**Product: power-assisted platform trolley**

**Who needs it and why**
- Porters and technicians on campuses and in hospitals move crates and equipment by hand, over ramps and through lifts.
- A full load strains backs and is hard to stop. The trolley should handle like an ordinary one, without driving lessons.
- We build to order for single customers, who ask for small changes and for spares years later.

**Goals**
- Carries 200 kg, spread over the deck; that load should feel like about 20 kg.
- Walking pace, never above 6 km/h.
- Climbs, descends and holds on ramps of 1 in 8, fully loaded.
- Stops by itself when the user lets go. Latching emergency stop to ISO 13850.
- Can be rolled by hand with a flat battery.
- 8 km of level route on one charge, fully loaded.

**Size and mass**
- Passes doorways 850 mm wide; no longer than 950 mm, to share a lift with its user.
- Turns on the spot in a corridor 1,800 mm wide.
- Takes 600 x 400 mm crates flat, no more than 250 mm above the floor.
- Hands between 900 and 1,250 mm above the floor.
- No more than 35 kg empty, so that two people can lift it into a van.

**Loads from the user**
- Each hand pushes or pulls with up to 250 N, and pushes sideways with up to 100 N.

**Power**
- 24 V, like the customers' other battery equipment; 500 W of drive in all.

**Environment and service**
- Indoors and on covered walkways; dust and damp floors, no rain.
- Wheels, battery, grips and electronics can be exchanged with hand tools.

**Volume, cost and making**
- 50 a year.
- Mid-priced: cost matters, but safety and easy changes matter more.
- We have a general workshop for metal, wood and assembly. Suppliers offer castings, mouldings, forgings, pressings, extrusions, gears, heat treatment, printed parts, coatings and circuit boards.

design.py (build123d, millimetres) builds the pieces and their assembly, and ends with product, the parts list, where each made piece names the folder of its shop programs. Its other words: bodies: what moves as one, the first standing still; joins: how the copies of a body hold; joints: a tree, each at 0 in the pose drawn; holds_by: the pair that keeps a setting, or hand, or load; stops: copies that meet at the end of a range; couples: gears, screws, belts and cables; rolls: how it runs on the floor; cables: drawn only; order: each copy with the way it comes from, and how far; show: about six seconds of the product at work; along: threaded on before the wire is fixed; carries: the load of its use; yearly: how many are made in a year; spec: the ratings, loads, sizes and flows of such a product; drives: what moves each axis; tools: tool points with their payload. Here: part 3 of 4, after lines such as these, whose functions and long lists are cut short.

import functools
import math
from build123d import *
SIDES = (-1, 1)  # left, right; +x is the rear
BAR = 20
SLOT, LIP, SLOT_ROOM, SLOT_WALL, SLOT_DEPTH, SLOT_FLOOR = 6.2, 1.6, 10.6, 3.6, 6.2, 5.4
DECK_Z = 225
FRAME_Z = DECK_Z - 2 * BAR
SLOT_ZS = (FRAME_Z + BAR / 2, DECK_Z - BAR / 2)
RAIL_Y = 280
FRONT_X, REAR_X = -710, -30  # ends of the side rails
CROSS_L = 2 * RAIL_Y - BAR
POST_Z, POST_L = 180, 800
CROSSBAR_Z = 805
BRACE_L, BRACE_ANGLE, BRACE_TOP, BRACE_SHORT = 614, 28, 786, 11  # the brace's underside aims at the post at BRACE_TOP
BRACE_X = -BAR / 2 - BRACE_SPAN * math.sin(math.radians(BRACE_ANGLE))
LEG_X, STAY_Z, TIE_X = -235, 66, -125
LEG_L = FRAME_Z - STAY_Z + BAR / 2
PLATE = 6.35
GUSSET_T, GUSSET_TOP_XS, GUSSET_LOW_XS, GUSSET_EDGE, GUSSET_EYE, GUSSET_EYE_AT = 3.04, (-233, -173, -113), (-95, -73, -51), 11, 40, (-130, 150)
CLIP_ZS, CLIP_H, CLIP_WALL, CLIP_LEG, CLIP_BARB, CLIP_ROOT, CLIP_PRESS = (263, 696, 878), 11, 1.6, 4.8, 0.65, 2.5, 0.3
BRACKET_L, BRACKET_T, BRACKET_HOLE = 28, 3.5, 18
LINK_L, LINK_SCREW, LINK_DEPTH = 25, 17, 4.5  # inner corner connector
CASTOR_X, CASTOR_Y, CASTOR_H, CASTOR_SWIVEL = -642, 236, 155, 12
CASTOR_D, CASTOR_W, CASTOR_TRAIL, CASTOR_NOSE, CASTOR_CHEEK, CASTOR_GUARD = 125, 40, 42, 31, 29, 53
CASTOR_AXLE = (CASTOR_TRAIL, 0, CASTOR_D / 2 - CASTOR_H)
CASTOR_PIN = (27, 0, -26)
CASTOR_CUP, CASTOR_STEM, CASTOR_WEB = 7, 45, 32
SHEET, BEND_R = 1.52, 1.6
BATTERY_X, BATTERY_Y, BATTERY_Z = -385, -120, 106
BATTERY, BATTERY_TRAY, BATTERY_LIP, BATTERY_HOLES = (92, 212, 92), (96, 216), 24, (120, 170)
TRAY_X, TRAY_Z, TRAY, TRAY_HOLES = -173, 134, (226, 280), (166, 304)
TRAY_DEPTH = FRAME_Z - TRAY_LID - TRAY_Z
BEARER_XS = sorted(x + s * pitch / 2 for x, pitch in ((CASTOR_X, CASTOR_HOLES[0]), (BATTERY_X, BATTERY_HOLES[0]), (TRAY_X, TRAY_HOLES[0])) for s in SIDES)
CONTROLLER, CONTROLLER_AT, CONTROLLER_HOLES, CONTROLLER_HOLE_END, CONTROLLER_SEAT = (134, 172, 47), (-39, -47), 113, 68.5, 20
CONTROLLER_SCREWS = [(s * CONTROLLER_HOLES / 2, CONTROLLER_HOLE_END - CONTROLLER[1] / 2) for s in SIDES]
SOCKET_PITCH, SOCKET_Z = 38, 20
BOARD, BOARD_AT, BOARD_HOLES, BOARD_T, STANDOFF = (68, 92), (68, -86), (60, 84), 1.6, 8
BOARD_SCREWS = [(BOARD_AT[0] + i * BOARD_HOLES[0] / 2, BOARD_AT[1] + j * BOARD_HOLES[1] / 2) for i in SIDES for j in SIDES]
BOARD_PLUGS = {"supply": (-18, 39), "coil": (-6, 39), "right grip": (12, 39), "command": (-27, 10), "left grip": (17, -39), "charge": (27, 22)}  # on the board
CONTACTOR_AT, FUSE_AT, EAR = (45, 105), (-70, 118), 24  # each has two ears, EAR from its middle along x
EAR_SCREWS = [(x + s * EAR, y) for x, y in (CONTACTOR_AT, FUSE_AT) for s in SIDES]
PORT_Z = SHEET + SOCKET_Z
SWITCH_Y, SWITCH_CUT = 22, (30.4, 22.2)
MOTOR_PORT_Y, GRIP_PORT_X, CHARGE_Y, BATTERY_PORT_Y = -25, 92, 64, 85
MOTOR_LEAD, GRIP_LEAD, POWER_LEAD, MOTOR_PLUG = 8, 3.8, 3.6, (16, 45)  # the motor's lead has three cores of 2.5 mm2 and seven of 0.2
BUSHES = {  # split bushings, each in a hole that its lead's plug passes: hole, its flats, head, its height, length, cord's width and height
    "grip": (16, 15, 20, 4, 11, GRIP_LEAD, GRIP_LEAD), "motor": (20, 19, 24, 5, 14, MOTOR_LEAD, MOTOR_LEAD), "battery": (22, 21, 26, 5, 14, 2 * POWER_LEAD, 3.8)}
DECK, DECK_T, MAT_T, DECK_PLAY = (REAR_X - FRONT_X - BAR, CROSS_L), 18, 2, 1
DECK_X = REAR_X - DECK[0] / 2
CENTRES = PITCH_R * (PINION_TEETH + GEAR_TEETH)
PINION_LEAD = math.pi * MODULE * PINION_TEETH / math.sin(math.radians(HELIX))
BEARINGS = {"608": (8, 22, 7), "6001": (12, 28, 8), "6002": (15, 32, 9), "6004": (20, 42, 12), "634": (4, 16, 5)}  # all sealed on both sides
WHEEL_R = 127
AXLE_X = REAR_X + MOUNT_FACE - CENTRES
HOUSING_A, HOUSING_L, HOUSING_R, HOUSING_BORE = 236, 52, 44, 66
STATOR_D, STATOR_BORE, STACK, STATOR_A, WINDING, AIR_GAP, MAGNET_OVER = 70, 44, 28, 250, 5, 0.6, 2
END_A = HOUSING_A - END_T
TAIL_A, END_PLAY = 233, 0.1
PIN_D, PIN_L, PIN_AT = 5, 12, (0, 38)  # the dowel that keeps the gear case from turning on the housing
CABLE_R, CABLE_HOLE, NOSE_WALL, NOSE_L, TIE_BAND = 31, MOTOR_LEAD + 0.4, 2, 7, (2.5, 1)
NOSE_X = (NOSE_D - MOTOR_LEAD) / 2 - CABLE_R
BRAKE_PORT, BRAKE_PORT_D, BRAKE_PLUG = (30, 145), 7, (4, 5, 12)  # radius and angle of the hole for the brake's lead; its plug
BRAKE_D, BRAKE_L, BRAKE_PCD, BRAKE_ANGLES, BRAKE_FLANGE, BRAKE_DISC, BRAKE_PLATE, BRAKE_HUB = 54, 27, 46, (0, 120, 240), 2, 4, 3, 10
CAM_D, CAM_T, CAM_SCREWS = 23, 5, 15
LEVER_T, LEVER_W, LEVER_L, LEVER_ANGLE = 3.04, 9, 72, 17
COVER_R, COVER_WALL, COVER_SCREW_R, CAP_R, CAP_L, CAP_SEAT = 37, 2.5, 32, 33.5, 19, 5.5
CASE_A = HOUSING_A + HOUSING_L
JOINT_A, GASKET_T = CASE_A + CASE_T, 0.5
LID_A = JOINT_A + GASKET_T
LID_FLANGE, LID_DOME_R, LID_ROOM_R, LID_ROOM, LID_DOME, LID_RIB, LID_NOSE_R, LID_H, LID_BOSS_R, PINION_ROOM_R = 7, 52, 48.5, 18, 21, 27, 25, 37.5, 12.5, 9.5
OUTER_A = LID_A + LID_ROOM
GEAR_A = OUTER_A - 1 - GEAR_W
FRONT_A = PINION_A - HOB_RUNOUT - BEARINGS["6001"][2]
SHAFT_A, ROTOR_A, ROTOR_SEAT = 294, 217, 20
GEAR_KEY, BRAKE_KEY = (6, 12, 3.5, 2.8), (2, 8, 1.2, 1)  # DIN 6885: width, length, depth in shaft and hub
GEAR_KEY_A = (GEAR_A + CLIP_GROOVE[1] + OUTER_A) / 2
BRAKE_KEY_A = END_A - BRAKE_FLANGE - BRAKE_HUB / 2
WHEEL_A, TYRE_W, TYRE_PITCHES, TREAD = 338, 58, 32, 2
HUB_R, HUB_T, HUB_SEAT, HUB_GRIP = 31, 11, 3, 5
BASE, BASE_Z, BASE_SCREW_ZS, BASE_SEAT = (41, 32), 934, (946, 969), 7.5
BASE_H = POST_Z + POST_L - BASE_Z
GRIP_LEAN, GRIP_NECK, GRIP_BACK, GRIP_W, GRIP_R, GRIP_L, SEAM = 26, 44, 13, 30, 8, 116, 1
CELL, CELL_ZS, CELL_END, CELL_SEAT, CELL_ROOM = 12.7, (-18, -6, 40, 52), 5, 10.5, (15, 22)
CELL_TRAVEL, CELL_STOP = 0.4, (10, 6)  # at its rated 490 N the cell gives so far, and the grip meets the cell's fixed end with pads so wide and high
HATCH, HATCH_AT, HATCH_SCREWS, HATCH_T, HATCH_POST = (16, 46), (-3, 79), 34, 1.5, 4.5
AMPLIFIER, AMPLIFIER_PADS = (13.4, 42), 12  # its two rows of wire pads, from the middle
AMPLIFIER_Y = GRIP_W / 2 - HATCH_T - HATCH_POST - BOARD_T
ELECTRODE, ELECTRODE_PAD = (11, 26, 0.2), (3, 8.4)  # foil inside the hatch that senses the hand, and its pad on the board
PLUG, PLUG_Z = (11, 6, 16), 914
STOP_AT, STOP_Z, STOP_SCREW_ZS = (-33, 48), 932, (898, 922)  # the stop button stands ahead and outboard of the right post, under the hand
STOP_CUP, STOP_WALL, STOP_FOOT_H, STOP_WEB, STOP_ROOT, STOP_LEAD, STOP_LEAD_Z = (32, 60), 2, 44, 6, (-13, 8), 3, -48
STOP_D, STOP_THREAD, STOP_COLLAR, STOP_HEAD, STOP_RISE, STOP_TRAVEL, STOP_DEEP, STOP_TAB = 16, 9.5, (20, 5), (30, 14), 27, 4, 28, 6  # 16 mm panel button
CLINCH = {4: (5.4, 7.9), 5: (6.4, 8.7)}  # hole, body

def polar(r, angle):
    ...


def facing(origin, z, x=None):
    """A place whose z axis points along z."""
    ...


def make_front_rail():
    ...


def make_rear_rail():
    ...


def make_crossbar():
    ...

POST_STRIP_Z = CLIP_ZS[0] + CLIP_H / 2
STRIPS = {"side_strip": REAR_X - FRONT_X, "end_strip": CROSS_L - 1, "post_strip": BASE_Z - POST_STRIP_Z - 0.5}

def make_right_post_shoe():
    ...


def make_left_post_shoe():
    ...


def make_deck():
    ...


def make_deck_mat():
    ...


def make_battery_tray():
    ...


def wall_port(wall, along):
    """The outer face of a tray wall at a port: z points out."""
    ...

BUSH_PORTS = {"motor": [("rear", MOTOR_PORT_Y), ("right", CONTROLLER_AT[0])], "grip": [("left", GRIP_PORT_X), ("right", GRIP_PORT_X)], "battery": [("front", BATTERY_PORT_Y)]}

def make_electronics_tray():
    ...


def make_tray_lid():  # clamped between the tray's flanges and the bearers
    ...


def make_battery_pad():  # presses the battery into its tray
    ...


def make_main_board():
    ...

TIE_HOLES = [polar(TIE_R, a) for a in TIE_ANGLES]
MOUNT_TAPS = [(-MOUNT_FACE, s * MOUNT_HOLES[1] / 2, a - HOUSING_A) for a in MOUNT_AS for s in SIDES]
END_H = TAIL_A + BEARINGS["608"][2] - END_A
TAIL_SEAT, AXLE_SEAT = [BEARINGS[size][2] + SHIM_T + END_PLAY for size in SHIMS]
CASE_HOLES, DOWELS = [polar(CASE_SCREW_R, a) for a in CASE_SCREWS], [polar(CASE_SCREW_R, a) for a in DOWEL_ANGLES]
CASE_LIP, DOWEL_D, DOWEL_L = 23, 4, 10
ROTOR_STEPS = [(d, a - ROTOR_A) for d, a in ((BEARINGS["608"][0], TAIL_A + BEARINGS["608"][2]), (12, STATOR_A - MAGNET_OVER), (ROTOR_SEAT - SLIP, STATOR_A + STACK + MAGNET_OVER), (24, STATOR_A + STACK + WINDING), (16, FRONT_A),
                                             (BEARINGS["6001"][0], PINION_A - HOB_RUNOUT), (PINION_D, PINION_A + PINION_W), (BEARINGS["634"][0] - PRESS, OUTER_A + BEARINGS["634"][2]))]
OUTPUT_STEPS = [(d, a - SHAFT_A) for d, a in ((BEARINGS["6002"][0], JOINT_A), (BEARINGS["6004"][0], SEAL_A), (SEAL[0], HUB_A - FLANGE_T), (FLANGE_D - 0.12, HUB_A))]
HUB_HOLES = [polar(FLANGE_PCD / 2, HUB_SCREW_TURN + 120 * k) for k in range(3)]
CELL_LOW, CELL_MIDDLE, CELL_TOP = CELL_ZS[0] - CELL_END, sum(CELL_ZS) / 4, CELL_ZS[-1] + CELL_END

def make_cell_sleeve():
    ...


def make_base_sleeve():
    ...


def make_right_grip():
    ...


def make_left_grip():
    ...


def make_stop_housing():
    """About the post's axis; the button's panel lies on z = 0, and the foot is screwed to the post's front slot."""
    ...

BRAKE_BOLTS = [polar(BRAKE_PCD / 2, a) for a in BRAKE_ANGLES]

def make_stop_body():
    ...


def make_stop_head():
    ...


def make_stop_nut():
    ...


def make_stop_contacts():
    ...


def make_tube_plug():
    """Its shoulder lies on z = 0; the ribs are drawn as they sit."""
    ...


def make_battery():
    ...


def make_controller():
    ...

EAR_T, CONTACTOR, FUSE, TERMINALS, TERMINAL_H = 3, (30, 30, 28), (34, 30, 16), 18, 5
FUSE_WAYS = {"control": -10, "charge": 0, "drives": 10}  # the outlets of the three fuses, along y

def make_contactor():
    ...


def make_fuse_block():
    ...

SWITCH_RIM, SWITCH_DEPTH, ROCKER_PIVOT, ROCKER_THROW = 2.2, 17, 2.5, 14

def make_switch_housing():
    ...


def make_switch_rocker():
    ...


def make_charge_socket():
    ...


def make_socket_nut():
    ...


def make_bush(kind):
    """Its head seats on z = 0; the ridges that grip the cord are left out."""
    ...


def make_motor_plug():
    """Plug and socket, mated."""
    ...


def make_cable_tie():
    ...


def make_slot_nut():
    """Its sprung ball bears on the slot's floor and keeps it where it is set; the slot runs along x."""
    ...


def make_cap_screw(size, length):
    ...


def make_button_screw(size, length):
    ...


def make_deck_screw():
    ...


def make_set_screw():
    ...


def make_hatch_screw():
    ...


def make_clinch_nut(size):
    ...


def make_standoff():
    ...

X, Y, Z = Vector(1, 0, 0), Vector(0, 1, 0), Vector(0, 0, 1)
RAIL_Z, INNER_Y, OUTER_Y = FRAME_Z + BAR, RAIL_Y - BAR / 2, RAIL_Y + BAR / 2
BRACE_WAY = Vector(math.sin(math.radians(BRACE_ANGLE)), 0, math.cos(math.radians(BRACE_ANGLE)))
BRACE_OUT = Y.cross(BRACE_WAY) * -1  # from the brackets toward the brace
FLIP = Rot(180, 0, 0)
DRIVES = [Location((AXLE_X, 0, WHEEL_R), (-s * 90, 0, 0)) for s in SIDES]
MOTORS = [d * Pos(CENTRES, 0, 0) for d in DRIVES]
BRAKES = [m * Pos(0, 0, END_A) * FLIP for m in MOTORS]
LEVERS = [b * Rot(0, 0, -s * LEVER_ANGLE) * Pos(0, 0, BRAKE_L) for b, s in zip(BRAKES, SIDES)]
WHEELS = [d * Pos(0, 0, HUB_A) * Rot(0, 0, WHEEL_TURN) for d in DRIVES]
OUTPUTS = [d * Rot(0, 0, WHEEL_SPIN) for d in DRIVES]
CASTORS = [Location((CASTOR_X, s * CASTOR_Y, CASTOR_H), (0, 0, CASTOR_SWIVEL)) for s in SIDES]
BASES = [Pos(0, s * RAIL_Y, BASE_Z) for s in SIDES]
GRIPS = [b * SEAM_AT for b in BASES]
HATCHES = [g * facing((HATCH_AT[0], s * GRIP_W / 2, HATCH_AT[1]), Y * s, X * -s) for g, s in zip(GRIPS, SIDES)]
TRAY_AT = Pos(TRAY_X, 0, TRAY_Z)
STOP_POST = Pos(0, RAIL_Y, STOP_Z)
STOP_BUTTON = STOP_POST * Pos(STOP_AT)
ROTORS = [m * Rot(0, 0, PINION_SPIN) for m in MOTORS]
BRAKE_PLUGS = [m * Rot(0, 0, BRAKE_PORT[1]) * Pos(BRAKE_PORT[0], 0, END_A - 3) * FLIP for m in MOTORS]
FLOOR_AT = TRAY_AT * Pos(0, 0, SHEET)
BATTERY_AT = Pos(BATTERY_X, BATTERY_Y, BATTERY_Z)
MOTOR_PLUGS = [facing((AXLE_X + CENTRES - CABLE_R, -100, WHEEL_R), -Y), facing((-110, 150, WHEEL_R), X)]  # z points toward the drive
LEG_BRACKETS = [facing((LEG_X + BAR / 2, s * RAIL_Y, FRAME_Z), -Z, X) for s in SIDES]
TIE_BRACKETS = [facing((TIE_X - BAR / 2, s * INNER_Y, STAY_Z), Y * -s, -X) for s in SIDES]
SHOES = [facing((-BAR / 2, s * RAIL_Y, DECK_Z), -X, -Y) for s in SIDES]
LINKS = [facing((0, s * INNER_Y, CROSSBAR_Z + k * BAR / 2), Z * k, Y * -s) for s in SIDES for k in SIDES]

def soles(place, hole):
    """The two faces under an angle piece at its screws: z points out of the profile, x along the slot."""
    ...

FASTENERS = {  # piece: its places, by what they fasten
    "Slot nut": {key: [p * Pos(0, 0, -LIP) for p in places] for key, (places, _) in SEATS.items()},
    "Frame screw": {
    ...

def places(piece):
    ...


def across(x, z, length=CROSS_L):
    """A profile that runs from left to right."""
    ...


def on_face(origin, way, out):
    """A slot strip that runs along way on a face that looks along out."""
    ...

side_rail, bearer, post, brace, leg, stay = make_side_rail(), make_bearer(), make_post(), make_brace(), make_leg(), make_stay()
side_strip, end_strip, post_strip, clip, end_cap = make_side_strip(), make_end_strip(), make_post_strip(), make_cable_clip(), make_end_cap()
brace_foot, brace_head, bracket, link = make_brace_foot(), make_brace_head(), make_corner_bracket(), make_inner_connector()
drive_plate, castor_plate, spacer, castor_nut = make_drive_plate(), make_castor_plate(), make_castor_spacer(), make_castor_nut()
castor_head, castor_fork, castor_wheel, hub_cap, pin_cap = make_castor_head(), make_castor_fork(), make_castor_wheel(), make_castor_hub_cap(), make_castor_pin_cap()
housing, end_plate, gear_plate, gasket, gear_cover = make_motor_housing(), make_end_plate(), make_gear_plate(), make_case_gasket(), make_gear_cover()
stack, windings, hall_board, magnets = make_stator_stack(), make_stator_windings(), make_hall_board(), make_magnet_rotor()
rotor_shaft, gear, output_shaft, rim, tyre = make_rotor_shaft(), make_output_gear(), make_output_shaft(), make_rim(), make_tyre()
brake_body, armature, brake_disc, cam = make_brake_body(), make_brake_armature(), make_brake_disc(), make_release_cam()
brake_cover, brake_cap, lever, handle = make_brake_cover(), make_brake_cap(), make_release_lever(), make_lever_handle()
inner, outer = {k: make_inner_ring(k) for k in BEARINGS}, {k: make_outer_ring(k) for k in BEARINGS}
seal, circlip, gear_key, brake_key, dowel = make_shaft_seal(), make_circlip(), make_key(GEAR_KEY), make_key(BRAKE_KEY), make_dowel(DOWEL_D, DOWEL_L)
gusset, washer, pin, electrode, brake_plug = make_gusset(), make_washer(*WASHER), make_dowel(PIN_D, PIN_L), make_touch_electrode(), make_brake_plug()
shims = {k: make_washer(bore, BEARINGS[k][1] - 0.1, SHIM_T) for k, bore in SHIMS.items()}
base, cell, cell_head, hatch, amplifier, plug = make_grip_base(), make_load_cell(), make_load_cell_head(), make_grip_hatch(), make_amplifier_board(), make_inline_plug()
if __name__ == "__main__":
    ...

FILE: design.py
    slot_nut, deck_screw, set_screw, hatch_screw = make_slot_nut(), make_deck_screw(), make_set_screw(), make_hatch_screw()
    sleeves = {4: make_cell_sleeve(), 5: make_base_sleeve()}
    bushes, motor_plug, tie = {k: make_bush(k) for k in BUSHES}, make_motor_plug(), make_cable_tie()
    standoff, clinch = make_standoff(), {k: make_clinch_nut(k) for k in CLINCH}
    button = {size: make_button_screw(*size) for size in ((5, 6), (5, 8), (5, 12), (5, 16), (5, 25), (5, 30), (5, 50), (4, 8), (4, 12), (3, 6))}
    cap = {size: make_cap_screw(*size) for size in ((6, 16), (6, 12), (4, 65), (4, 16), (3, 35), (3, 40))}
    assembly = Compound(children=[
        *[facing((FRONT_X, s * RAIL_Y, RAIL_Z), X, Y) * side_rail for s in SIDES],  # Side rail
        across(FRONT_X + BAR / 2, RAIL_Z) * make_front_rail(),  # Front rail-1
        across(REAR_X + BAR / 2, RAIL_Z, 2 * OUTER_Y) * make_rear_rail(),  # Rear rail-1
        *[across(x, SLOT_ZS[0]) * bearer for x in BEARER_XS],  # Bearer
        across(TIE_X, STAY_Z) * bearer,  # Tie bar-1
        across(0, CROSSBAR_Z) * make_crossbar(),  # Crossbar-1
        *[Pos(0, s * RAIL_Y, POST_Z) * Rot(0, 0, 90 - s * 90) * post for s in SIDES],  # Post
        SHOES[0] * make_left_post_shoe(),  # Left post shoe-1
        SHOES[1] * make_right_post_shoe(),  # Right post shoe-1
        *[facing(Vector(BRACE_X, s * RAIL_Y, DECK_Z) + BRACE_WAY * BRACE_SHORT + BRACE_OUT * BAR / 2, BRACE_WAY, BRACE_OUT) * brace for s in SIDES],  # Brace
        *[Pos(LEG_X, s * RAIL_Y, FRAME_Z - LEG_L) * leg for s in SIDES],  # Leg
        *[facing((LEG_X + BAR / 2, s * RAIL_Y, STAY_Z), X, Y) * stay for s in SIDES],  # Stay
        *[facing((BRACE_X, s * RAIL_Y, DECK_Z), -Y, X) * brace_foot for s in SIDES],  # Brace foot
        *[facing((-BAR / 2, s * RAIL_Y, BRACE_TOP), Y, -Z) * brace_head for s in SIDES],  # Brace head
        *[b * bracket for b in LEG_BRACKETS + TIE_BRACKETS],  # Corner bracket
        *[p * link for p in LINKS],  # Inner connector
        *[p * Pos(0, 0, 6 - SLOT_DEPTH) * set_screw for k in LINKS for p in soles(k, LINK_SCREW)],  # Set screw
        *[on_face((FRONT_X, s * OUTER_Y, z), X, Y * s) * side_strip for s in SIDES for z in SLOT_ZS],  # Side strip
        *[on_face((x, -STRIPS["end_strip"] / 2, z), Y, X * s) * end_strip for s, x in zip(SIDES, (FRONT_X, REAR_X + BAR)) for z in SLOT_ZS],  # End strip
        *[on_face((0, s * OUTER_Y, POST_STRIP_Z), Z, Y * s) * post_strip for s in SIDES],  # Post strip
        *[Pos(BAR / 2, s * RAIL_Y, z) * clip for s in SIDES for z in CLIP_ZS],  # Cable clip
        *[facing((FRONT_X, s * RAIL_Y, RAIL_Z), -X, Y) * end_cap for s in SIDES],  # End cap
        Pos(DECK_X, 0, RAIL_Z) * make_deck(),  # Deck-1
        Pos(DECK_X, 0, RAIL_Z + DECK_T) * make_deck_mat(),  # Deck mat-1
        *[facing((REAR_X - PLATE * (s > 0), s * RAIL_Y, WHEEL_R), X * s, Y * s) * drive_plate for s in SIDES],  # Drive plate
        *[facing((0, s * INNER_Y + GUSSET_T * (s < 0), 0), -Y, X) * gusset for s in SIDES],  # Gusset
        *[Pos(CASTOR_X, s * CASTOR_Y, FRAME_Z - PLATE) * castor_plate for s in SIDES],  # Castor plate
        *[c * spacer for c in CASTORS],  # Castor spacer
        *[Pos(CASTOR_X, s * CASTOR_Y, FRAME_Z) * castor_nut for s in SIDES],  # Castor nut
        *[c * castor_head for c in CASTORS],  # Castor head
        *[c * castor_fork for c in CASTORS],  # Castor fork
        *[c * facing(CASTOR_AXLE, Y) * castor_wheel for c in CASTORS],  # Castor wheel
        *[c * facing(Vector(CASTOR_AXLE) + Y * s * (CASTOR_CHEEK + 0.5), Y * s) * hub_cap for c in CASTORS for s in SIDES],  # Castor hub cap
        *[c * facing(Vector(CASTOR_PIN) + Y * s * CASTOR_CHEEK, Y * s) * pin_cap for c in CASTORS for s in SIDES],  # Castor pin cap
        *[m * Pos(0, 0, HOUSING_A) * housing for m in MOTORS],  # Motor housing
        *[m * Pos(0, 0, END_A) * end_plate for m in MOTORS],  # End plate
        *[d * Pos(0, 0, CASE_A) * gear_plate for d in DRIVES],  # Gear plate
        *[d * Pos(0, 0, JOINT_A) * gasket for d in DRIVES],  # Case gasket
        *[d * Pos(0, 0, LID_A) * gear_cover for d in DRIVES],  # Gear cover
        *[m * Pos(0, 0, STATOR_A) * stack for m in MOTORS],  # Stator stack
        *[m * Pos(0, 0, STATOR_A) * windings for m in MOTORS],  # Stator windings
        *[m * Pos(0, 0, STATOR_A) * hall_board for m in MOTORS],  # Hall sensor board
        *[m * Pos(0, 0, STATOR_A) * magnets for m in MOTORS],  # Magnet rotor
        *[r * Pos(0, 0, ROTOR_A) * rotor_shaft for r in ROTORS],  # Rotor shaft
        *[o * Pos(0, 0, GEAR_A) * gear for o in OUTPUTS],  # Output gear
        *[o * Pos(0, 0, SHAFT_A) * output_shaft for o in OUTPUTS],  # Output shaft
        *[o * facing((OUTPUT_STEPS[1][0] / 2 - GEAR_KEY[2], 0, GEAR_KEY_A), X, Z) * gear_key for o in OUTPUTS],  # Gear key

        *[r * facing((ROTOR_STEPS[0][0] / 2 - BRAKE_KEY[2], 0, BRAKE_KEY_A), X, Z) * brake_key for r in ROTORS],  # Brake key
        *[o * Pos(0, 0, GEAR_A + 0.1) * circlip for o in OUTPUTS],  # Circlip
        *[m * Pos(0, 0, TAIL_A) * inner["608"] for m in MOTORS],  # Tail bearing inner
        *[m * Pos(0, 0, TAIL_A) * outer["608"] for m in MOTORS],  # Tail bearing outer
        *[m * Pos(0, 0, FRONT_A) * inner["6001"] for m in MOTORS],  # Rotor bearing inner
        *[m * Pos(0, 0, FRONT_A) * outer["6001"] for m in MOTORS],  # Rotor bearing outer
        *[m * Pos(0, 0, OUTER_A) * inner["634"] for m in MOTORS],  # Pinion bearing inner
        *[m * Pos(0, 0, OUTER_A) * outer["634"] for m in MOTORS],  # Pinion bearing outer
        *[d * Pos(0, 0, JOINT_A - BEARINGS["6002"][2]) * inner["6002"] for d in DRIVES],  # Axle bearing inner
        *[d * Pos(0, 0, JOINT_A - BEARINGS["6002"][2]) * outer["6002"] for d in DRIVES],  # Axle bearing outer
        *[d * Pos(0, 0, OUTER_A) * inner["6004"] for d in DRIVES],  # Wheel bearing inner
        *[d * Pos(0, 0, OUTER_A) * outer["6004"] for d in DRIVES],  # Wheel bearing outer
        *[d * Pos(0, 0, LID_A + LID_H) * FLIP * seal for d in DRIVES],  # Shaft seal
        *[d * Pos(x, y, JOINT_A - DOWEL_L / 2) * dowel for d in DRIVES for x, y in DOWELS],  # Dowel
        *[m * Pos(*PIN_AT, CASE_A - PIN_L / 2) * pin for m in MOTORS],  # Housing dowel
        *[m * Pos(0, 0, END_A + END_H - TAIL_SEAT) * shims["608"] for m in MOTORS],  # Rotor shim
        *[d * Pos(0, 0, JOINT_A - AXLE_SEAT) * shims["6002"] for d in DRIVES],  # Axle shim
        *[p * brake_plug for p in BRAKE_PLUGS],  # Brake plug
        *[b * brake_body for b in BRAKES],  # Brake body
        *[b * armature for b in BRAKES],  # Brake armature
        *[r * Pos(0, 0, END_A) * FLIP * brake_disc for r in ROTORS],  # Brake disc
        *[p * cam for p in LEVERS],  # Release cam
        *[p * Pos(0, 0, CAM_T) * lever for p in LEVERS],  # Release lever
        *[p * Pos(0, 0, CAM_T + LEVER_T / 2) * handle for p in LEVERS],  # Lever handle
        *[b * brake_cover for b in BRAKES],  # Brake cover
        *[b * Pos(0, 0, BRAKE_L) * brake_cap for b in BRAKES],  # Brake cap
        *[w * rim for w in WHEELS],  # Rim
        *[d * Pos(0, 0, WHEEL_A) * Rot(90 + s * 90, 0, 0) * tyre for d, s in zip(DRIVES, SIDES)],  # Tyre
        *[w * Pos(x, y, HUB_GRIP) * cap[6, 12] for w in WHEELS for x, y in HUB_HOLES],  # Wheel screw with thread lock
        *[m * Pos(0, 0, HOUSING_A) * facing((x - PLATE, y, z), -X) * cap[6, 16] for m in MOTORS for x, y, z in MOUNT_TAPS],  # Drive screw with thread lock
        *[m * Pos(x, y, END_A) * FLIP * cap[4, 65] for m in MOTORS for x, y in TIE_HOLES],  # Tie screw with thread lock
        *[d * Pos(x, y, LID_A + LID_FLANGE) * cap[4, 16] for d in DRIVES for x, y in CASE_HOLES],  # Case screw
        *[b * Pos(x, y, BRAKE_L) * cap[3, 35] for b in BRAKES for x, y in BRAKE_BOLTS],  # Brake screw with thread lock
        *[b * Pos(0, s * COVER_SCREW_R, BRAKE_L + CAP_SEAT) * cap[3, 40] for b in BRAKES for s in SIDES],  # Cover screw with thread lock
        *[p * Pos(0, s * CAM_SCREWS / 2, CAM_T + LEVER_T) * button[3, 6] for p in LEVERS for s in SIDES],  # Lever screw with thread lock
        *[b * base for b in BASES],  # Grip base
        *[g * cell for g in GRIPS],  # Load cell
        *[g * cell_head for g in GRIPS],  # Load cell head
        GRIPS[0] * make_left_grip(),  # Left grip-1
        GRIPS[1] * make_right_grip(),  # Right grip-1
        *[h * hatch for h in HATCHES],  # Grip hatch
        *[h * Pos(0, 0, -HATCH_T) * electrode for h in HATCHES],  # Touch electrode
        *[h * Pos(0, 0, AMPLIFIER_Y - GRIP_W / 2) * amplifier for h in HATCHES],  # Amplifier board
        *[h * Pos(0, s * HATCH_SCREWS / 2, 0) * hatch_screw for h in HATCHES for s in SIDES],  # Hatch screw
        *[g * facing((CELL_SEAT, 0, z), X) * button[4, 12] for g in GRIPS for z in CELL_ZS],  # Cell screw with thread lock
        *[g * facing((CELL_SEAT, 0, z), X) * sleeves[4] for g in GRIPS for z in CELL_ZS],  # Cell sleeve
        *[p * sleeves[5] for p in places("Base sleeve")],  # Base sleeve
        STOP_POST * make_stop_housing(),  # Stop housing-1
        STOP_BUTTON * make_stop_body(),  # Emergency stop button body-1
        STOP_BUTTON * make_stop_head(),  # Emergency stop button head-1
        STOP_BUTTON * make_stop_nut(),  # Emergency stop button nut-1
        STOP_BUTTON * make_stop_contacts(),  # Emergency stop button contacts-1
        STOP_BUTTON * Pos(0, 0, -STOP_CUP[1]) * make_tube_plug(),  # Tube plug-1
        *[facing((0, s * (INNER_Y - PLUG[1] / 2), PLUG_Z), Z, X * -s) * plug for s in SIDES],  # Inline plug
        BATTERY_AT * make_battery_tray(),  # Battery tray-1
        BATTERY_AT * Pos(0, 0, SHEET) * make_battery(),  # Battery-1
        BATTERY_AT * Pos(0, 0, SHEET + BATTERY[2]) * make_battery_pad(),  # Battery pad-1
        TRAY_AT * make_electronics_tray(),  # Electronics tray-1
        TRAY_AT * Pos(0, 0, TRAY_DEPTH) * make_tray_lid(),  # Tray lid-1
        FLOOR_AT * Pos(*CONTROLLER_AT) * make_controller(),  # Motor controller-1
        *[FLOOR_AT * Pos(*CONTROLLER_AT) * Pos(x, y, CONTROLLER_SEAT) * button[5, 25] for x, y in CONTROLLER_SCREWS],  # Controller screw
        FLOOR_AT * Pos(*CONTACTOR_AT) * make_contactor(),  # Contactor-1
        FLOOR_AT * Pos(*FUSE_AT) * make_fuse_block(),  # Fuse block-1
        TRAY_AT * Pos(*BOARD_AT, STANDOFF) * make_main_board(),  # Main board-1
        *[TRAY_AT * Pos(x, y) * standoff for x, y in BOARD_SCREWS],  # Standoff
        *[TRAY_AT * Pos(x, y, STANDOFF + BOARD_T) * button[3, 6] for x, y in BOARD_SCREWS],  # Board screw
        *[TRAY_AT * Pos(*CONTROLLER_AT) * Pos(x, y) * FLIP * clinch[5] for x, y in CONTROLLER_SCREWS],  # Controller nut
        *[TRAY_AT * Pos(x, y) * FLIP * clinch[4] for x, y in EAR_SCREWS],  # Ear nut
        *[FLOOR_AT * Pos(x, y, EAR_T) * button[4, 8] for x, y in EAR_SCREWS],  # Ear screw
        TRAY_AT * wall_port("rear", SWITCH_Y) * make_switch_housing(),  # Main switch-1
        TRAY_AT * wall_port("rear", SWITCH_Y) * make_switch_rocker(),  # Switch rocker-1
        TRAY_AT * wall_port("rear", CHARGE_Y) * make_charge_socket(),  # Charge socket-1
        TRAY_AT * wall_port("rear", CHARGE_Y) * Pos(0, 0, -SHEET) * FLIP * make_socket_nut(),  # Socket nut-1
        *[TRAY_AT * wall_port(*p) * bushes["motor"] for p in BUSH_PORTS["motor"]],  # Motor lead bush
        *[TRAY_AT * wall_port(*p) * bushes["grip"] for p in BUSH_PORTS["grip"]],  # Grip lead bush
        *[TRAY_AT * wall_port(*p) * bushes["battery"] for p in BUSH_PORTS["battery"]],  # Battery lead bush
        *[p * motor_plug for p in MOTOR_PLUGS],  # Motor plug
        *[b * Pos(NOSE_X, 0, BRAKE_L + CAP_L + NOSE_L - 3.5) * tie for b in BRAKES],  # Cable tie
        *[p * slot_nut for p in places("Slot nut")],  # Slot nut
        *[p * button[5, 12] for p in places("Frame screw")],  # Frame screw
        *[p * button[5, 30] for p in places("Long screw")],  # Long screw
        *[p * button[5, 50] for p in places("Post screw with thread lock")],  # Post screw with thread lock
        *[p * button[5, 25] for p in places("Crossbar screw with thread lock")],  # Crossbar screw with thread lock
        *[p * washer for p in places("Washer")],  # Washer
        *[p * button[5, 16] for p in places("Wedge screw")],  # Wedge screw
        *[p * button[5, 16] for p in places("Stay screw")],  # Stay screw
        *[p * button[5, 8] for p in places("Bracket screw")],  # Bracket screw
        *[p * button[5, 6] for p in places("Tray screw")],  # Tray screw
        *[p * deck_screw for p in places("Deck screw")],  # Deck screw
    ])


# ---------------------------------------------------------------- product

NAMES = ("left", "right")
SHOE_NAMES = ["Left post shoe-1", "Right post shoe-1"]
STOP_PARTS = {part: f"Emergency stop button {part}-1" for part in ("body", "head", "nut", "contacts")}


def numbered(piece, *numbers):
    return [f"{piece}-{n}" for n in numbers]


def every(piece, count):
    return numbered(piece, *range(1, count + 1))


def of_side(side, piece, each=1):
    """The copies on one side: 0 is the left."""
    return numbered(piece, *range(side * each + 1, (side + 1) * each + 1))


def fixings(piece, key, where=lambda p: True):
    """The screws or nuts of one fastening, or those of them whose position passes a test."""
    listed = [(name, p) for name, group in FASTENERS[piece].items() for p in group]
    return [f"{piece}-{n + 1}" for n, (name, p) in enumerate(listed) if name == key and where(p.position)]


def on_side(side):
    return lambda p: p.Y * SIDES[side] > 0


def at_x(x):
    return lambda p: abs(p.X - x) < 1


def xyz(v):
    return [round(c, 3) + 0 for c in Vector(v)]


def put(copies, way=None, travel=40, **more):
    return {"put": [copies] if isinstance(copies, str) else copies, **({"from": xyz(way), "travel": travel} if way else {}), **more}


def group(name, steps, way, travel, **more):
    return [{"group": name, "steps": steps}, put("@" + name, way, travel, **more)]


def way_of(place, local=Z):
    return (place * Pos(local)).position - place.position


def bar_with_screws(bar, key, where, nuts=()):
    """A cross member with its slot nuts slid in and its end screws started."""
    return [put(bar), *([put(nuts, -Y, CROSS_L)] if nuts else []), *[put(fixings("Frame screw", key, lambda p: where(p) and on_side(i)(p)), Y * s, 15) for i, s in enumerate(SIDES)]]


def frame_steps():
    steps = [put("Rear rail-1"), *[put(fixings("Slot nut", "drive plate", on_side(i)), Y * s, 90) for i, s in enumerate(SIDES)],
             put(every("Side rail", 2), -X, 30), put(every("Post", 2), X, 30), put(fixings("Washer", "post"), X, 10), put(fixings("Post screw with thread lock", "post"), X, 55)]
    steps += [put(fixings("Slot nut", "shoe"), Z, POST_L), put(SHOE_NAMES, Z, 30), put(fixings("Washer", "shoe"), -Z, 10), put(fixings("Post screw with thread lock", "shoe"), -Z, 55), put(fixings("Frame screw", "shoe"), -X, 15)]
    steps += [put(every("Drive plate", 2), -Z, 60), put(fixings("Frame screw", "drive plate"), -X, 15)]
    for n in range(len(BEARER_XS), 0, -1):
        here = at_x(BEARER_XS[n - 1])
        nuts = [c for key in ("castor plate", "battery tray", "tray", "deck") for c in fixings("Slot nut", key, here)]
        steps += group(f"bearer {n}", bar_with_screws(f"Bearer-{n}", "bearer", here, nuts), -X, BEARER_XS[n - 1] - FRONT_X + BAR)
        if n == len(BEARER_XS):
            steps.append(put(fixings("Slot nut", "gusset", lambda p: p.Z > FRAME_Z), -X, GUSSET_TOP_XS[-1] - FRONT_X + BAR))
    steps += group("front rail", bar_with_screws("Front rail-1", "front rail", lambda p: True), -X, 30)
    return steps + [put(fixings("Slot nut", "brace foot") + fixings("Slot nut", "bracket", lambda p: p.Z > FRAME_Z), -X, LEG_X - FRONT_X + 2 * BAR)]


def drive_steps(i):
    """One wheel drive, built from the gear cover inward."""
    one, out = lambda piece, each=1: of_side(i, piece, each), Y * SIDES[i]
    bearing = lambda name: one(f"{name} bearing inner") + one(f"{name} bearing outer")
    axis, name = xyz(MOTORS[i].position), NAMES[i]
    stator = [put(one("Motor housing")), put(one("Stator stack") + one("Stator windings") + one("Hall sensor board"), -out, 50)]
    plate = [put(one("Gear plate")), put(one("Dowel", 2), out, 15), put(one("Housing dowel"), -out, 15), put(one("Axle shim"), out, 15), put(one("Case gasket"), out, 15)]
    rotor = [put(one("Rotor shaft")), put(one("Magnet rotor"), -out, 60), put(bearing("Rotor"), out, 45), put(bearing("Tail"), -out, 30)]
    lever = [put(one("Release lever")), put(one("Lever handle"), way_of(LEVERS[i], X), 50)]
    return [put(one("Gear cover")), put(bearing("Wheel"), -out, 35), put(bearing("Pinion"), -out, 30), put(one("Shaft seal"), out, 15), put(one("Output shaft"), out, 60),
            put(one("Gear key"), path=[xyz(way_of(OUTPUTS[i], X) * 5), xyz(way_of(OUTPUTS[i], X) * 5 - out * 25)]), put(one("Output gear"), -out, 30), put(one("Circlip"), -out, 20),
            put(bearing("Axle"), -out, 15),
            *group(f"{name} gear plate", plate, -out, 20), put(one("Case screw", 8), out, 25),
            *group(f"{name} rotor", rotor, -out, 45, lead=round(PINION_LEAD, 2), at=axis), *group(f"{name} stator", stator, -out, 80),
            *group(f"{name} end plate", [put(one("End plate")), put(one("Rotor shim"), out, 15)], -out, 30), put(one("Tie screw with thread lock", 4), -out, 70),
            put(one("Brake key"), way_of(ROTORS[i], X), 10), put([c for piece in ("Brake body", "Brake armature", "Brake disc", "Release cam") for c in one(piece)], -out, 30), put(one("Brake screw with thread lock", 3), -out, 40),
            put(one("Brake plug"), -out, 30), put(one("Brake cover"), -out, 40), *group(f"{name} lever", lever, -out, 20), put(one("Lever screw with thread lock", 2), -out, 10), put(one("Brake cap"), -out, 25), put(one("Cover screw with thread lock", 2), -out, 55)]


def running_gear_steps():
    steps = []
    for i, s in enumerate(SIDES):
        castor = of_side(i, "Castor head") + of_side(i, "Castor fork") + of_side(i, "Castor wheel") + of_side(i, "Castor hub cap", 2) + of_side(i, "Castor pin cap", 2)
        steps += [*group(f"{NAMES[i]} drive", drive_steps(i), X, 130), put(of_side(i, "Drive screw with thread lock", 4), -X, 20),
                  *group(f"{NAMES[i]} leg", [put(of_side(i, "Leg")), put(fixings("Slot nut", "bracket", lambda p: on_side(i)(p) and STAY_Z < p.Z < FRAME_Z), Z, 40), put(fixings("Frame screw", "leg", on_side(i)), Z, 15)], -X, LEG_X - FRONT_X + BAR),
                  put(of_side(i, "Castor plate"), -Z, 20), put(fixings("Frame screw", "castor plate", on_side(i)), -Z, 15),
                  *group(f"{NAMES[i]} castor", [put(castor), put(of_side(i, "Castor spacer"), Z, 50)], -Z, 40), put(of_side(i, "Castor nut"), Z, 45)]
    low = lambda p: abs(p.Z - STAY_Z) < 1
    cradle = [*bar_with_screws("Tie bar-1", "tie bar", lambda p: True, fixings("Slot nut", "bracket", lambda p: low(p) and abs(p.Y) < INNER_Y)), put(every("Stay", 2), X, 110),
              put(fixings("Slot nut", "bracket", lambda p: low(p) and abs(p.Y) > INNER_Y), -X, 90), put(fixings("Slot nut", "gusset", low), X, 70), put(numbered("Corner bracket", 3, 4), -X, 30),
              put(fixings("Bracket screw", "bracket", lambda p: low(p) and abs(p.Y) < INNER_Y - BRACKET_T - 1), -X, 12),
              *[put(fixings("Bracket screw", "bracket", lambda p: low(p) and p.Y * s > INNER_Y - BRACKET_T - 1), Y * -s, 12) for s in SIDES]]
    high = lambda p: p.Z > FRAME_Z - BRACKET_T - 1
    gusset_screws = lambda where: [put(fixings("Bracket screw", "gusset", lambda p: where(p) and on_side(i)(p)), Y * -s, 40) for i, s in enumerate(SIDES)]
    return steps + [put(numbered("Corner bracket", 1, 2), X - Z, 20), put(fixings("Bracket screw", "bracket", high), -Z, 12), put(fixings("Bracket screw", "bracket", lambda p: not low(p) and not high(p)), X, 12),
                    *[put(of_side(i, "Gusset"), path=[[0, -10 * s, 0], [0, -10 * s, -160]]) for i, s in enumerate(SIDES)], *gusset_screws(high),
                    *group("cradle", cradle, -Z, 40), put(fixings("Washer", "leg"), -X, 10), put(fixings("Long screw", "leg"), -X, 35), put(every("Stay screw", 2), X, 20), *gusset_screws(low), put(every("End cap", 2), -X, 10)]


def handle_steps():
    crossbar = [put("Crossbar-1"), *[put(of_side(i, "Inner connector", 2), Y * s, 30) for i, s in enumerate(SIDES)]]
    crossbar += [put(numbered("Set screw", 2 + k, 6 + k), Z * k, 10) for k in SIDES]
    steps = [*group("crossbar", crossbar, Z, POST_Z + POST_L - CROSSBAR_Z + 2 * BAR), *[put(of_side(i, "Crossbar screw with thread lock"), Y * s, 35) for i, s in enumerate(SIDES)],
             *[put(numbered("Set screw", 4 * i + 2, 4 * i + 4), Y * -s, 10) for i, s in enumerate(SIDES)],
             put(fixings("Slot nut", "brace head") + fixings("Slot nut", "grip base") + fixings("Slot nut", "stop"), Z, 270), put(every("Brace foot", 2), Z, 20), put(fixings("Frame screw", "brace foot"), Z, 15),
             put(every("Brace head", 2), -X, 20), put(every("Wedge screw", 2), -X, 40), put(every("Brace", 2), BRACE_OUT, 30), put(fixings("Washer", "brace"), BRACE_OUT, 10), put(fixings("Long screw", "brace"), BRACE_OUT, 35)]
    for i, s in enumerate(SIDES):
        up, back, screws, sleeves = way_of(GRIPS[i]), way_of(GRIPS[i], X), of_side(i, "Cell screw with thread lock", 4), of_side(i, "Cell sleeve", 4)
        grip = [put(of_side(i, "Grip base")), put(of_side(i, "Load cell") + of_side(i, "Load cell head"), up, 30), put(sleeves[:2], back, 12), put(screws[:2], back, 20),
                put(GRIP_NAMES[i], up, 65), put(sleeves[2:], back, 12), put(screws[2:], back, 20),
                put(of_side(i, "Amplifier board"), Y * s, 15), *group(f"{NAMES[i]} hatch", [put(of_side(i, "Grip hatch")), put(of_side(i, "Touch electrode"), Y * -s, 10)], Y * s, 15), put(of_side(i, "Hatch screw", 2), Y * s, 20)]
        steps += [*group(f"{NAMES[i]} grip", grip, Z, 55), put(of_side(i, "Base sleeve", 2), X, 15), put(fixings("Frame screw", "grip base", on_side(i)), X, 20), put(of_side(i, "Inline plug"), Y * -s, 15)]
    stop = [put("Stop housing-1"), put([STOP_PARTS["body"], STOP_PARTS["head"]], Z, 20), put(STOP_PARTS["nut"], -Z, 65), put(STOP_PARTS["contacts"], -Z, 60), put("Tube plug-1", -Z, 12)]
    return steps + [*group("stop button", stop, -X, 30), put(fixings("Base sleeve", "stop"), -X, 15), put(fixings("Frame screw", "stop"), -X, 20)]


def electric_steps():
    battery = [put("Battery tray-1"), put("Battery-1", Z, 90), put("Battery pad-1", Z, 15)]
    bushes = [put(f"{kind.title()} lead bush-{n + 1}", way_of(wall_port(*port)), 12) for kind, ports in BUSH_PORTS.items() for n, port in enumerate(ports)]
    tray = [put("Electronics tray-1"), put(every("Controller nut", 2) + every("Ear nut", 4) + every("Standoff", 4), -Z, 12), put(["Main switch-1", "Switch rocker-1"], X, 35), put("Charge socket-1", X, 25), put("Socket nut-1", -X, 20),
            put(["Motor controller-1", "Contactor-1", "Main board-1", "Fuse block-1"], Z, 55), put(every("Controller screw", 2) + every("Ear screw", 4) + every("Board screw", 4), Z, 60), *bushes, put("Tray lid-1", Z, 15)]
    return [put("Deck-1", Z, 30), put("Deck mat-1", Z, 15), put(every("Deck screw", 6), Z, 25), *group("battery", battery, -Z, 110), put(every("Tray screw", 4), -Z, 10),
            *group("electronics", tray, None, 0, path=[[0, 0, -20], [400, 0, -20]]), put(fixings("Bracket screw", "tray"), -Z, 12), put(every("Motor plug", 2), -Z, 20), put(every("Cable tie", 2), in_place="tied")]


def finishing_steps():
    steps = [put(every("Cable clip", 6), X, 10), put(numbered("End strip", 1, 2), -X, 10), put(numbered("End strip", 3, 4), X, 10)]
    for i, s in enumerate(SIDES):
        steps += [put(of_side(i, "Side strip", 2) + of_side(i, "Post strip"), path=[[0, 4 * s, 0], [0, 4 * s, 60]]),
                  *group(f"{NAMES[i]} wheel", [put(of_side(i, "Rim")), put(of_side(i, "Tyre"), Y * s, 70)], Y * s, 50), put(of_side(i, "Wheel screw with thread lock", 3), Y * s, 25)]
    return steps


def made(shape, material, finish, **more):
    return {"folder": shape.lower().replace(" ", "_"), "material": material, "finish": finish, **more}


def bought(name, material, finish, grams, **more):
    return {"bought": name, "material": material, "finish": finish, "grams": grams, **more}


def thread(d, pitch, start, end, male=False):
    return {"male": male, "d": d, "pitch": pitch, "from": xyz(start), "to": xyz(end)}


def cable(d, finish, *corners, body=lambda p: "frame"):
    """A cable through its corners, each rounded to a little over three diameters."""
    corners = [Vector(c) for c in corners]
    ways = [(b - a).normalized() for a, b in zip(corners, corners[1:])]
    points = [(corners[0], ways[0])]
    for corner, before, after in zip(corners[1:], ways, ways[1:]):
        reach = 3.1 * d * math.tan(math.radians(before.get_angle(after)) / 2)
        points += [(corner - before * reach, before), (corner + after * reach, after)]
    return {"d": d, "finish": finish, "through": [[body(p), xyz(p), xyz(way)] for p, way in [*points, (corners[-1], ways[-1])]]}


def in_tray(x, y, z=PORT_Z):
    return Vector(TRAY_X + x, y, TRAY_Z + z)


def on_board(name, z=STANDOFF + BOARD_T + 11, dx=0):
    """The top of a plug on the main board, or a point above it."""
    return in_tray(BOARD_AT[0] + BOARD_PLUGS[name][0] + dx, BOARD_AT[1] + BOARD_PLUGS[name][1], z)


def socket(k, dx=0, dy=0, z=PORT_Z):
    """At one of the controller's three sockets: battery, right motor, left motor."""
    return in_tray(CONTROLLER_AT[0] + k * SOCKET_PITCH + dx, CONTROLLER_AT[1] + CONTROLLER[1] / 2 + 8 + dy, z)


def terminal(at, size, k, above=1, dy=0):
    return in_tray(at[0] + k * TERMINALS / 2, at[1] + dy, SHEET + size[2] + TERMINAL_H + above)


def fused(way, above=1):
    return terminal(FUSE_AT, FUSE, 1, above, FUSE_WAYS[way])


def battery_lead(side, x):
    """From the pack's plug through its bush to x in the tray."""
    dy = side * POWER_LEAD / 2
    bend = in_tray(BATTERY_X - TRAY_X - dy, BATTERY_PORT_Y + dy)
    return (bend.X, BATTERY_Y + BATTERY[1] / 2 + 10, bend.Z), bend, in_tray(x, bend.Y)


def motor_cables(i, from_tray, to_drive=()):
    """The hybrid cable to its plug and on to the stator's board, whose pigtail goes to the brake's plug."""
    inside = lambda x, y, a: (MOTORS[i] * Pos(x, y, a)).position
    (r, angle), board, plug_end = BRAKE_PORT, STATOR_A - WINDING - 1.2, END_A - 3 - BRAKE_PLUG[2]
    return [cable(MOTOR_LEAD, "black rubber", *from_tray, MOTOR_PLUGS[i].position),
            cable(MOTOR_LEAD, "black rubber", (MOTOR_PLUGS[i] * Pos(0, 0, MOTOR_PLUG[1])).position, *to_drive, inside(-CABLE_R, 0, board)),
            cable(2.5, "black rubber", inside(*polar(r, angle), board), BRAKE_PLUGS[i].position),
            cable(2, "black rubber", inside(*polar(r, angle), plug_end), inside(*polar(r + 1, angle - 2), plug_end - 6.5), inside(*polar(BRAKE_D / 2, angle - 30), plug_end - 6.5))]


def grip_cables(i):
    """Load cell and touch electrode to amplifier, amplifier to the plug on the post, and from there down the post's rear slot to the main board."""
    s, x, wall = SIDES[i], HATCH_AT[0], TRAY[1] / 2
    inside, post = lambda u, v, w: (GRIPS[i] * Pos(u, s * v, w)).position, lambda u, v, z: (u, s * (RAIL_Y - v), z)
    body = lambda p: f"{NAMES[i]} grip" if p.Z > inside(0, 0, CELL_MIDDLE).Z else "frame"
    low, high, channel = HATCH_AT[1] - AMPLIFIER_PADS, HATCH_AT[1] + AMPLIFIER_PADS - 0.5, 8.4
    home = [in_tray(GRIP_PORT_X, wall - 25), in_tray(GRIP_PORT_X - 7, 80, 44), on_board("right grip", 44), on_board("right grip")] if i else [in_tray(GRIP_PORT_X, 10.5 - wall), on_board("left grip", dx=3.75)]
    return [cable(1.5, "white rubber", inside(-5.5, -CELL / 2, 3), inside(-6, -9.3, 10), inside(-6, -9.3, low), inside(-6, AMPLIFIER_Y, low), body=body),
            cable(1, "white rubber", *[(HATCHES[i] * Pos(*ELECTRODE_PAD, -depth)).position for depth in (HATCH_T + ELECTRODE[2], HATCH_T + HATCH_POST)], body=body),
            cable(3, "black rubber", inside(x, AMPLIFIER_Y, high), inside(x, -channel, high), inside(x, -channel, CELL_LOW + 3), post(0, channel, BASE_Z + BASE_H + 3), post(0, channel, BASE_Z - 2), post(0, 12, PLUG_Z + PLUG[2] / 2), body=body),
            cable(GRIP_LEAD, "black rubber", post(PLUG[0] / 2, 13.5, PLUG_Z - 1), post(16, 13.5, PLUG_Z - 5), post(15.5, -0.5, PLUG_Z - 15.5), post(7.8, 0, CLIP_ZS[2] + 10), post(7.8, 0, CLIP_ZS[0] - 10), post(17, 0, DECK_Z + 16), post(15, 18, DECK_Z),
                  post(-1, 52, FRAME_Z - 6), post(REAR_X, 80, FRAME_Z - 9), in_tray(GRIP_PORT_X, s * (wall + 30)), *home)]


def stop_cable():
    """From the button's contacts round the right post to the grip lead's plug."""
    at = lambda x, y, z: (STOP_POST * Pos(x, y, z)).position
    return cable(STOP_LEAD, "black rubber", at(*STOP_AT, -STOP_DEEP), at(*STOP_AT, STOP_LEAD_Z), at(*STOP_ROOT, STOP_LEAD_Z), at(STOP_ROOT[0], -16, STOP_LEAD_Z), at(-3, -14, PLUG_Z - PLUG[2] / 2 - STOP_Z))


GRIP_NAMES = ("Left grip-1", "Right grip-1")
COMMAND_SOCKET = in_tray(CONTROLLER_AT[0] + CONTROLLER[0] / 2 + 4, CONTROLLER_AT[1] + CONTROLLER[1] / 2 - 30, PORT_Z + 8)
SWITCH_TABS = [in_tray(TRAY[0] / 2 - SWITCH_DEPTH - 9, SWITCH_Y + k) for k in (0, 10)]
CHARGE_TABS = [in_tray(TRAY[0] / 2 - 18.5, CHARGE_Y, PORT_Z - k) for k in (0, 4, -4)]
PROFILE, STEEL, BLACK = ("aluminium 6063-T6", "black anodised"), ("steel C45", "bright steel"), "black plastic"
MILLED, RED_STRIP = ("aluminium 6061-T6", "aluminium"), ("TPE", "#d8321e plastic")
CASTOR = "swivel castor 125 x 40, shrouded, ball bearings, stem M12 x 45, 100 kg"
MOTOR = "frameless brushless motor 70 x 28, 24 V 250 W, 1.9 N m at 18 A and 1260 rpm, 2.8 N m peak, 2200 rpm unloaded, with Hall sensors"
BRAKE = "spring-applied brake 3 N m, 24 V 8 W, with hand release cam, detent and release switch"
SWITCH = "rocker switch 30 x 22, 24 V 16 A, sealed"
STOP = "emergency stop button 16 mm, 30 mm head, twist release, 2 NC"
LOAD_CELL = "beam load cell 50 kg, 1 mV/V, 1 kilohm, 80 x 12.7 x 12.7, four M4 at 5, 17, 63 and 75 from its end"
TURNING = {
    "wheel": [("Rim", 1), ("Tyre", 1), ("Wheel screw with thread lock", 3), ("Output shaft", 1), ("Output gear", 1), ("Gear key", 1), ("Circlip", 1), ("Axle bearing inner", 1), ("Wheel bearing inner", 1)],
    "rotor": [("Rotor shaft", 1), ("Magnet rotor", 1), ("Brake key", 1), ("Brake disc", 1), ("Tail bearing inner", 1), ("Rotor bearing inner", 1), ("Pinion bearing inner", 1)],
    "lever": [("Release cam", 1), ("Release lever", 1), ("Lever handle", 1), ("Lever screw with thread lock", 2)],
    "castor": [("Castor fork", 1), ("Castor hub cap", 2), ("Castor pin cap", 2)],
    "castor wheel": [("Castor wheel", 1)],
    "grip": [("Load cell head", 1), ("Grip hatch", 1), ("Touch electrode", 1), ("Amplifier board", 1), ("Hatch screw", 2)],
}
BODIES = {f"{name} {body}": [c for piece, each in pieces for c in of_side(i, piece, each)] for i, name in enumerate(NAMES) for body, pieces in TURNING.items()}
for i, name in enumerate(NAMES):
    BODIES[f"{name} grip"] += [GRIP_NAMES[i], *of_side(i, "Cell screw with thread lock", 4)[2:], *of_side(i, "Cell sleeve", 4)[2:]]
PAIRED_JOINS = [("Housing dowel", "Gear plate", "press"), ("Output gear", "Output shaft", "press"), ("Magnet rotor", "Rotor shaft", "glue"), ("Stator stack", "Motor housing", "glue"), ("Shaft seal", "Gear cover", "press"),
                ("Tyre", "Rim", "press"), ("Lever handle", "Release lever", "glue"), ("End cap", "Side rail", "press"), ("Post strip", "Post", "snap"), ("Cable tie", "Brake cap", "tie"),
                ("Rotor shim", "End plate", "glue"), ("Axle shim", "Gear plate", "glue"),  # a spot of compound keeps each shim in its seat while the plate goes on
                ("Touch electrode", "Grip hatch", "glue"), ("Pinion bearing inner", "Rotor shaft", "glue"),  # the tip's journal slides in, with retaining compound
                ("Tail bearing inner", "Rotor shaft", "press"), ("Rotor bearing inner", "Rotor shaft", "press"), ("Axle bearing inner", "Output shaft", "press"), ("Wheel bearing inner", "Output shaft", "press")]  # these seats are ground to k5 and drawn at the bore's size
GRIP_SWING = round(math.degrees(CELL_TRAVEL / (CELL_MIDDLE - SEAM)), 2)


def hinge(name, on, at, axis, **more):
    return {"name": name, "type": "hinge", "on": on, "moves": name, "at": xyz(at), "axis": xyz(axis), **more}

def side_joints(i):
    name, s = NAMES[i], SIDES[i]
    return [hinge(f"{name} wheel", "frame", (AXLE_X, s * WHEEL_A, WHEEL_R), -Y),
            hinge(f"{name} rotor", "frame", (AXLE_X + CENTRES, s * STATOR_A, WHEEL_R), -Y),
            hinge(f"{name} lever", "frame", LEVERS[i].position, -Y, range=[0, 2 * LEVER_ANGLE], holds_by=of_side(i, "Release cam") + of_side(i, "Brake body")),  # down is braked; the cams are sold left- and right-handed and drawn alike
            hinge(f"{name} castor", "frame", CASTORS[i].position, Z),
            hinge(f"{name} castor wheel", f"{name} castor", (CASTORS[i] * Pos(CASTOR_AXLE)).position, way_of(CASTORS[i], -Y)),
            hinge(f"{name} grip", "frame", (GRIPS[i] * Pos(0, 0, CELL_MIDDLE)).position, Y, range=[-GRIP_SWING, GRIP_SWING], flexes=of_side(i, "Load cell")[0])]  # the cell's double beam shifts by some tenths rather than turning


product = {
    "name": "Power-assisted smart trolley",
    "yearly": 50,
    "pieces": {
        **{name: made(name, *PROFILE) for name in ("Side rail", "Front rail", "Rear rail", "Bearer", "Crossbar", "Post", "Brace", "Leg", "Stay")},
        "Tie bar": made("Bearer", *PROFILE),
        **{name: made(name, *RED_STRIP, flexible=True) for name in ("Side strip", "End strip", "Post strip")},
        **{name: made(name, *MILLED) for name in ("Brace foot", "Brace head", "Castor spacer", "End plate")},
        **{name: made(name, "aluminium 6061-T6", "black anodised") for name in ("Drive plate", "Gusset", "Castor plate", "Gear plate", "Gear cover", "Left post shoe", "Right post shoe")},
        **{name: made(name, "brass C360", "brass") for name in ("Cell sleeve", "Base sleeve")},
        "Deck": made("Deck", "plywood", "birch"),
        "Deck mat": made("Deck mat", "rubber", "#38343c rubber"),
        "Battery tray": made("Battery tray", "aluminium 5052-H32", "black paint"),
        "Electronics tray": made("Electronics tray", "aluminium 5052-H32", "#8e90a4 paint"),
        "Tray lid": made("Tray lid", "aluminium 5052-H32", "aluminium"),
        "Battery pad": made("Battery pad", "foam", "black foam"),
        "Case gasket": made("Case gasket", "card", "grey paper"),
        "Motor housing": made("Motor housing", "aluminium 6063-T6", "aluminium"),
        "Rotor shaft": made("Rotor shaft", "case-hardening steel 16MnCr5", "steel"),
        "Output shaft": made("Output shaft", "alloy steel 42CrMo4", "steel"),  # from quenched and tempered bar
        "Output gear": made("Output gear", "case-hardening steel 16MnCr5", "steel"),
        "Release lever": made("Release lever", "wear steel 450 HB", "zinc steel"),
        "Rim": made("Rim", "aluminium 6061-T6", "aluminium", inside="black anodised"),  # anodised black all over, then the face is skimmed bright
        **{name: made(name, "PA12", "white plastic") for name in ("Grip base", "Left grip", "Right grip", "Grip hatch")},
        "Cable clip": made("Cable clip", "PA12", "white plastic", flexible=True),
        "Brake cover": made("Brake cover", "PA12", BLACK),
        "Brake cap": made("Brake cap", "PA12", BLACK),
        "Lever handle": made("Lever handle", "PA12", "#e0301e plastic"),
        "Stop housing": made("Stop housing", "PA12", "#f0c814 plastic"),
        "Main board": made("Main board", "FR4", "green"),
        "Amplifier board": made("Amplifier board", "FR4", "green"),
        "Tyre": bought("solid cellular tyre 254 x 58, bore 169, 150 kg", "rubber", "black rubber", 950),  # warmed and pressed over a fitting cone past the rim's lip; it stays stretched 4% and is drawn as it sits
        "Castor head": bought(CASTOR, "steel", "zinc steel", 150, threads=[thread(12, 1.75, (0, 0, CASTOR_STEM), (0, 0, 2), male=True)]),
        "Castor fork": bought(CASTOR, "PA6", "#e4e8f4 plastic", 330),
        "Castor wheel": bought(CASTOR, "rubber", "#6c6e78 rubber", 280),
        "Castor hub cap": bought(CASTOR, "PA6", "#30344a plastic", 3),
        "Castor pin cap": bought(CASTOR, "PA6", "#30344a plastic", 0.5),
        "Stator stack": bought(MOTOR, "steel", "steel", 363),
        "Stator windings": bought(MOTOR, "copper", "copper", 125),
        "Hall sensor board": bought(MOTOR, "FR4", "green plastic", 3),
        "Magnet rotor": bought(MOTOR, "steel", "steel", 234),
        "Brake body": bought(BRAKE, "steel", "zinc steel", 260),
        "Brake armature": bought(BRAKE, "steel", "zinc steel", 45),
        "Brake disc": bought(BRAKE, "steel", "dark grey", 22),
        "Release cam": bought(BRAKE, "steel", "zinc steel", 25, threads=[thread(3, 0.5, (0, s * CAM_SCREWS / 2, CAM_T), (0, s * CAM_SCREWS / 2, 0)) for s in SIDES]),
        **{f"{name} bearing {ring}": {"bought": f"BEARING {size}"} for name, size in (("Tail", 608), ("Rotor", 6001), ("Axle", 6002), ("Wheel", 6004)) for ring in ("inner", "outer")},
        **{f"Pinion bearing {ring}": bought("deep groove ball bearing 634-2RS, 4 x 16 x 5", "bearing steel 100Cr6", "steel", grams) for ring, grams in (("inner", 1.3), ("outer", 4))},
        "Rotor shim": bought("shim ring 16 x 22 x 0.5, steel, DIN 988", "steel", "steel", 0.7),
        "Axle shim": bought("shim ring 22 x 32 x 0.5, steel, DIN 988", "steel", "steel", 1.7),
        "Shaft seal": bought("rotary shaft seal 25 x 40 x 7, type A, nbr", "rubber", "black rubber", 11.8),
        "Circlip": bought("shaft circlip DIN 471 20 x 1.2, groove 19 x 1.3", "spring steel", "blackened spring steel", 1.3, flexible=True),
        "Gear key": bought("parallel key DIN6885 A 6 x 6 x 12, steel C45", *STEEL, 3),
        "Brake key": bought("parallel key DIN6885 A 2 x 2 x 8, steel C45", *STEEL, 0.24),
        "Dowel": {"bought": "ISO2338 4x10"},
        "Housing dowel": {"bought": "ISO2338 5x12"},
        **{name: bought(LOAD_CELL, "aluminium", "aluminium", 15, threads=[thread(4, 0.7, (CELL / 2, 0, z), (-CELL / 2, 0, z)) for z in zs]) for name, zs in (("Load cell", CELL_ZS[:2]), ("Load cell head", CELL_ZS[2:]))},
        "Inline plug": bought("inline plug and socket, 7 poles, keyed, 1 A", "PA6", "white plastic", 2),
        "Brake plug": bought("inline plug and socket, 2 poles, keyed, 1 A", "PA6", "white plastic", 0.4),
        "Touch electrode": bought("self-adhesive copper foil 11 x 26", "copper", "copper", 0.3),
        "Emergency stop button body": bought(STOP, "PA6", BLACK, 5, threads=[thread(STOP_D, 1, (0, 0, -STOP_THREAD), (0, 0, -0.5), male=True)]),
        "Emergency stop button head": bought(STOP, "PA6", "red plastic", 6),
        "Emergency stop button nut": bought(STOP, "PA6", "grey plastic", 1.5, threads=[thread(STOP_D, 1, (0, 0, -STOP_WALL - 4), (0, 0, -STOP_WALL))]),
        "Emergency stop button contacts": bought(STOP, "PA6", "grey plastic", 5),
        "Tube plug": bought("ribbed plug for tube 32 x 2", "LDPE", BLACK, 3),
        "Battery": bought("lithium-ion battery 24 V 15 Ah, 40 A, takes 30 A of braking current for a minute, with protection board and thermistor", "ABS", BLACK, 2200),
        "Motor controller": bought("two-channel brushless motor controller 24 V, 2 x 17 A in, 2 x 26 A peak out, torque command, serial report of speeds, currents and faults, two brake outputs that close after a ramp to rest", "aluminium", "black paint", 1040),
        "Contactor": bought("contactor 24 V coil 2 W, 40 A", "PA6", BLACK, 60),
        "Fuse block": bought("fuse block with one feed and three blade fuses, 40 A, 5 A and 2 A, 32 V", "PA6", BLACK, 35),
        "Main switch": bought(SWITCH, "PA6", BLACK, 9),
        "Switch rocker": bought(SWITCH, "PA6", BLACK, 3),
        "Charge socket": bought("DC charge socket 5.5 x 2.5, 30 V 5 A, with break contact, panel thread M12 x 1", "brass", "nickel", 6, threads=[thread(12, 1, (0, 0, -14), (0, 0, -0.5), male=True)]),
        "Socket nut": bought("panel nut M12 x 1", "brass", "nickel", 2, threads=[thread(12, 1, (0, 0, 0), (0, 0, 4.3))]),
        "Motor lead bush": bought("split strain relief bushing, hole 20 x 19, round cord 8", "PA6", BLACK, 4),
        "Grip lead bush": bought("split strain relief bushing, hole 16 x 15, round cord 3.8", "PA6", BLACK, 2.5),
        "Battery lead bush": bought("split strain relief bushing, hole 22 x 21, flat cord 7.2 x 3.8", "PA6", BLACK, 5),
        "Motor plug": bought("inline plug and socket, keyed, 3 poles of 30 A and 7 signal poles", "PVC", BLACK, 18),
        "Cable tie": bought("cable tie 2.5 x 100, nylon, 80 N", "PA6", BLACK, 0.3, flexible=True),
        "End cap": bought("end cap for profile 20 x 40", "PA6", BLACK, 2.5),
        "Corner bracket": bought("corner bracket 28 x 28 for profile 20", "aluminium", "aluminium", 11),
        "Inner connector": bought("inner corner connector for profile 20, slot 6", "steel", "zinc steel", 10, threads=[thread(4, 0.7, (LINK_SCREW, 0, 0), (LINK_SCREW, 0, -LINK_DEPTH)), thread(4, 0.7, (0, 0, LINK_SCREW), (-LINK_DEPTH, 0, LINK_SCREW))]),
        "Wheel screw with thread lock": {"bought": "ISO4762 M6x12"},
        "Slot nut": bought("slot nut with sprung ball for profile 20, slot 6, M5", "steel", "zinc steel", 3, threads=[thread(5, 0.8, (0, 0, 1.3), (0, 0, -3.6))]),
        "Washer": bought("large washer ISO7093 M5, 15 x 1.2", "steel", "black zinc steel", 1.4),
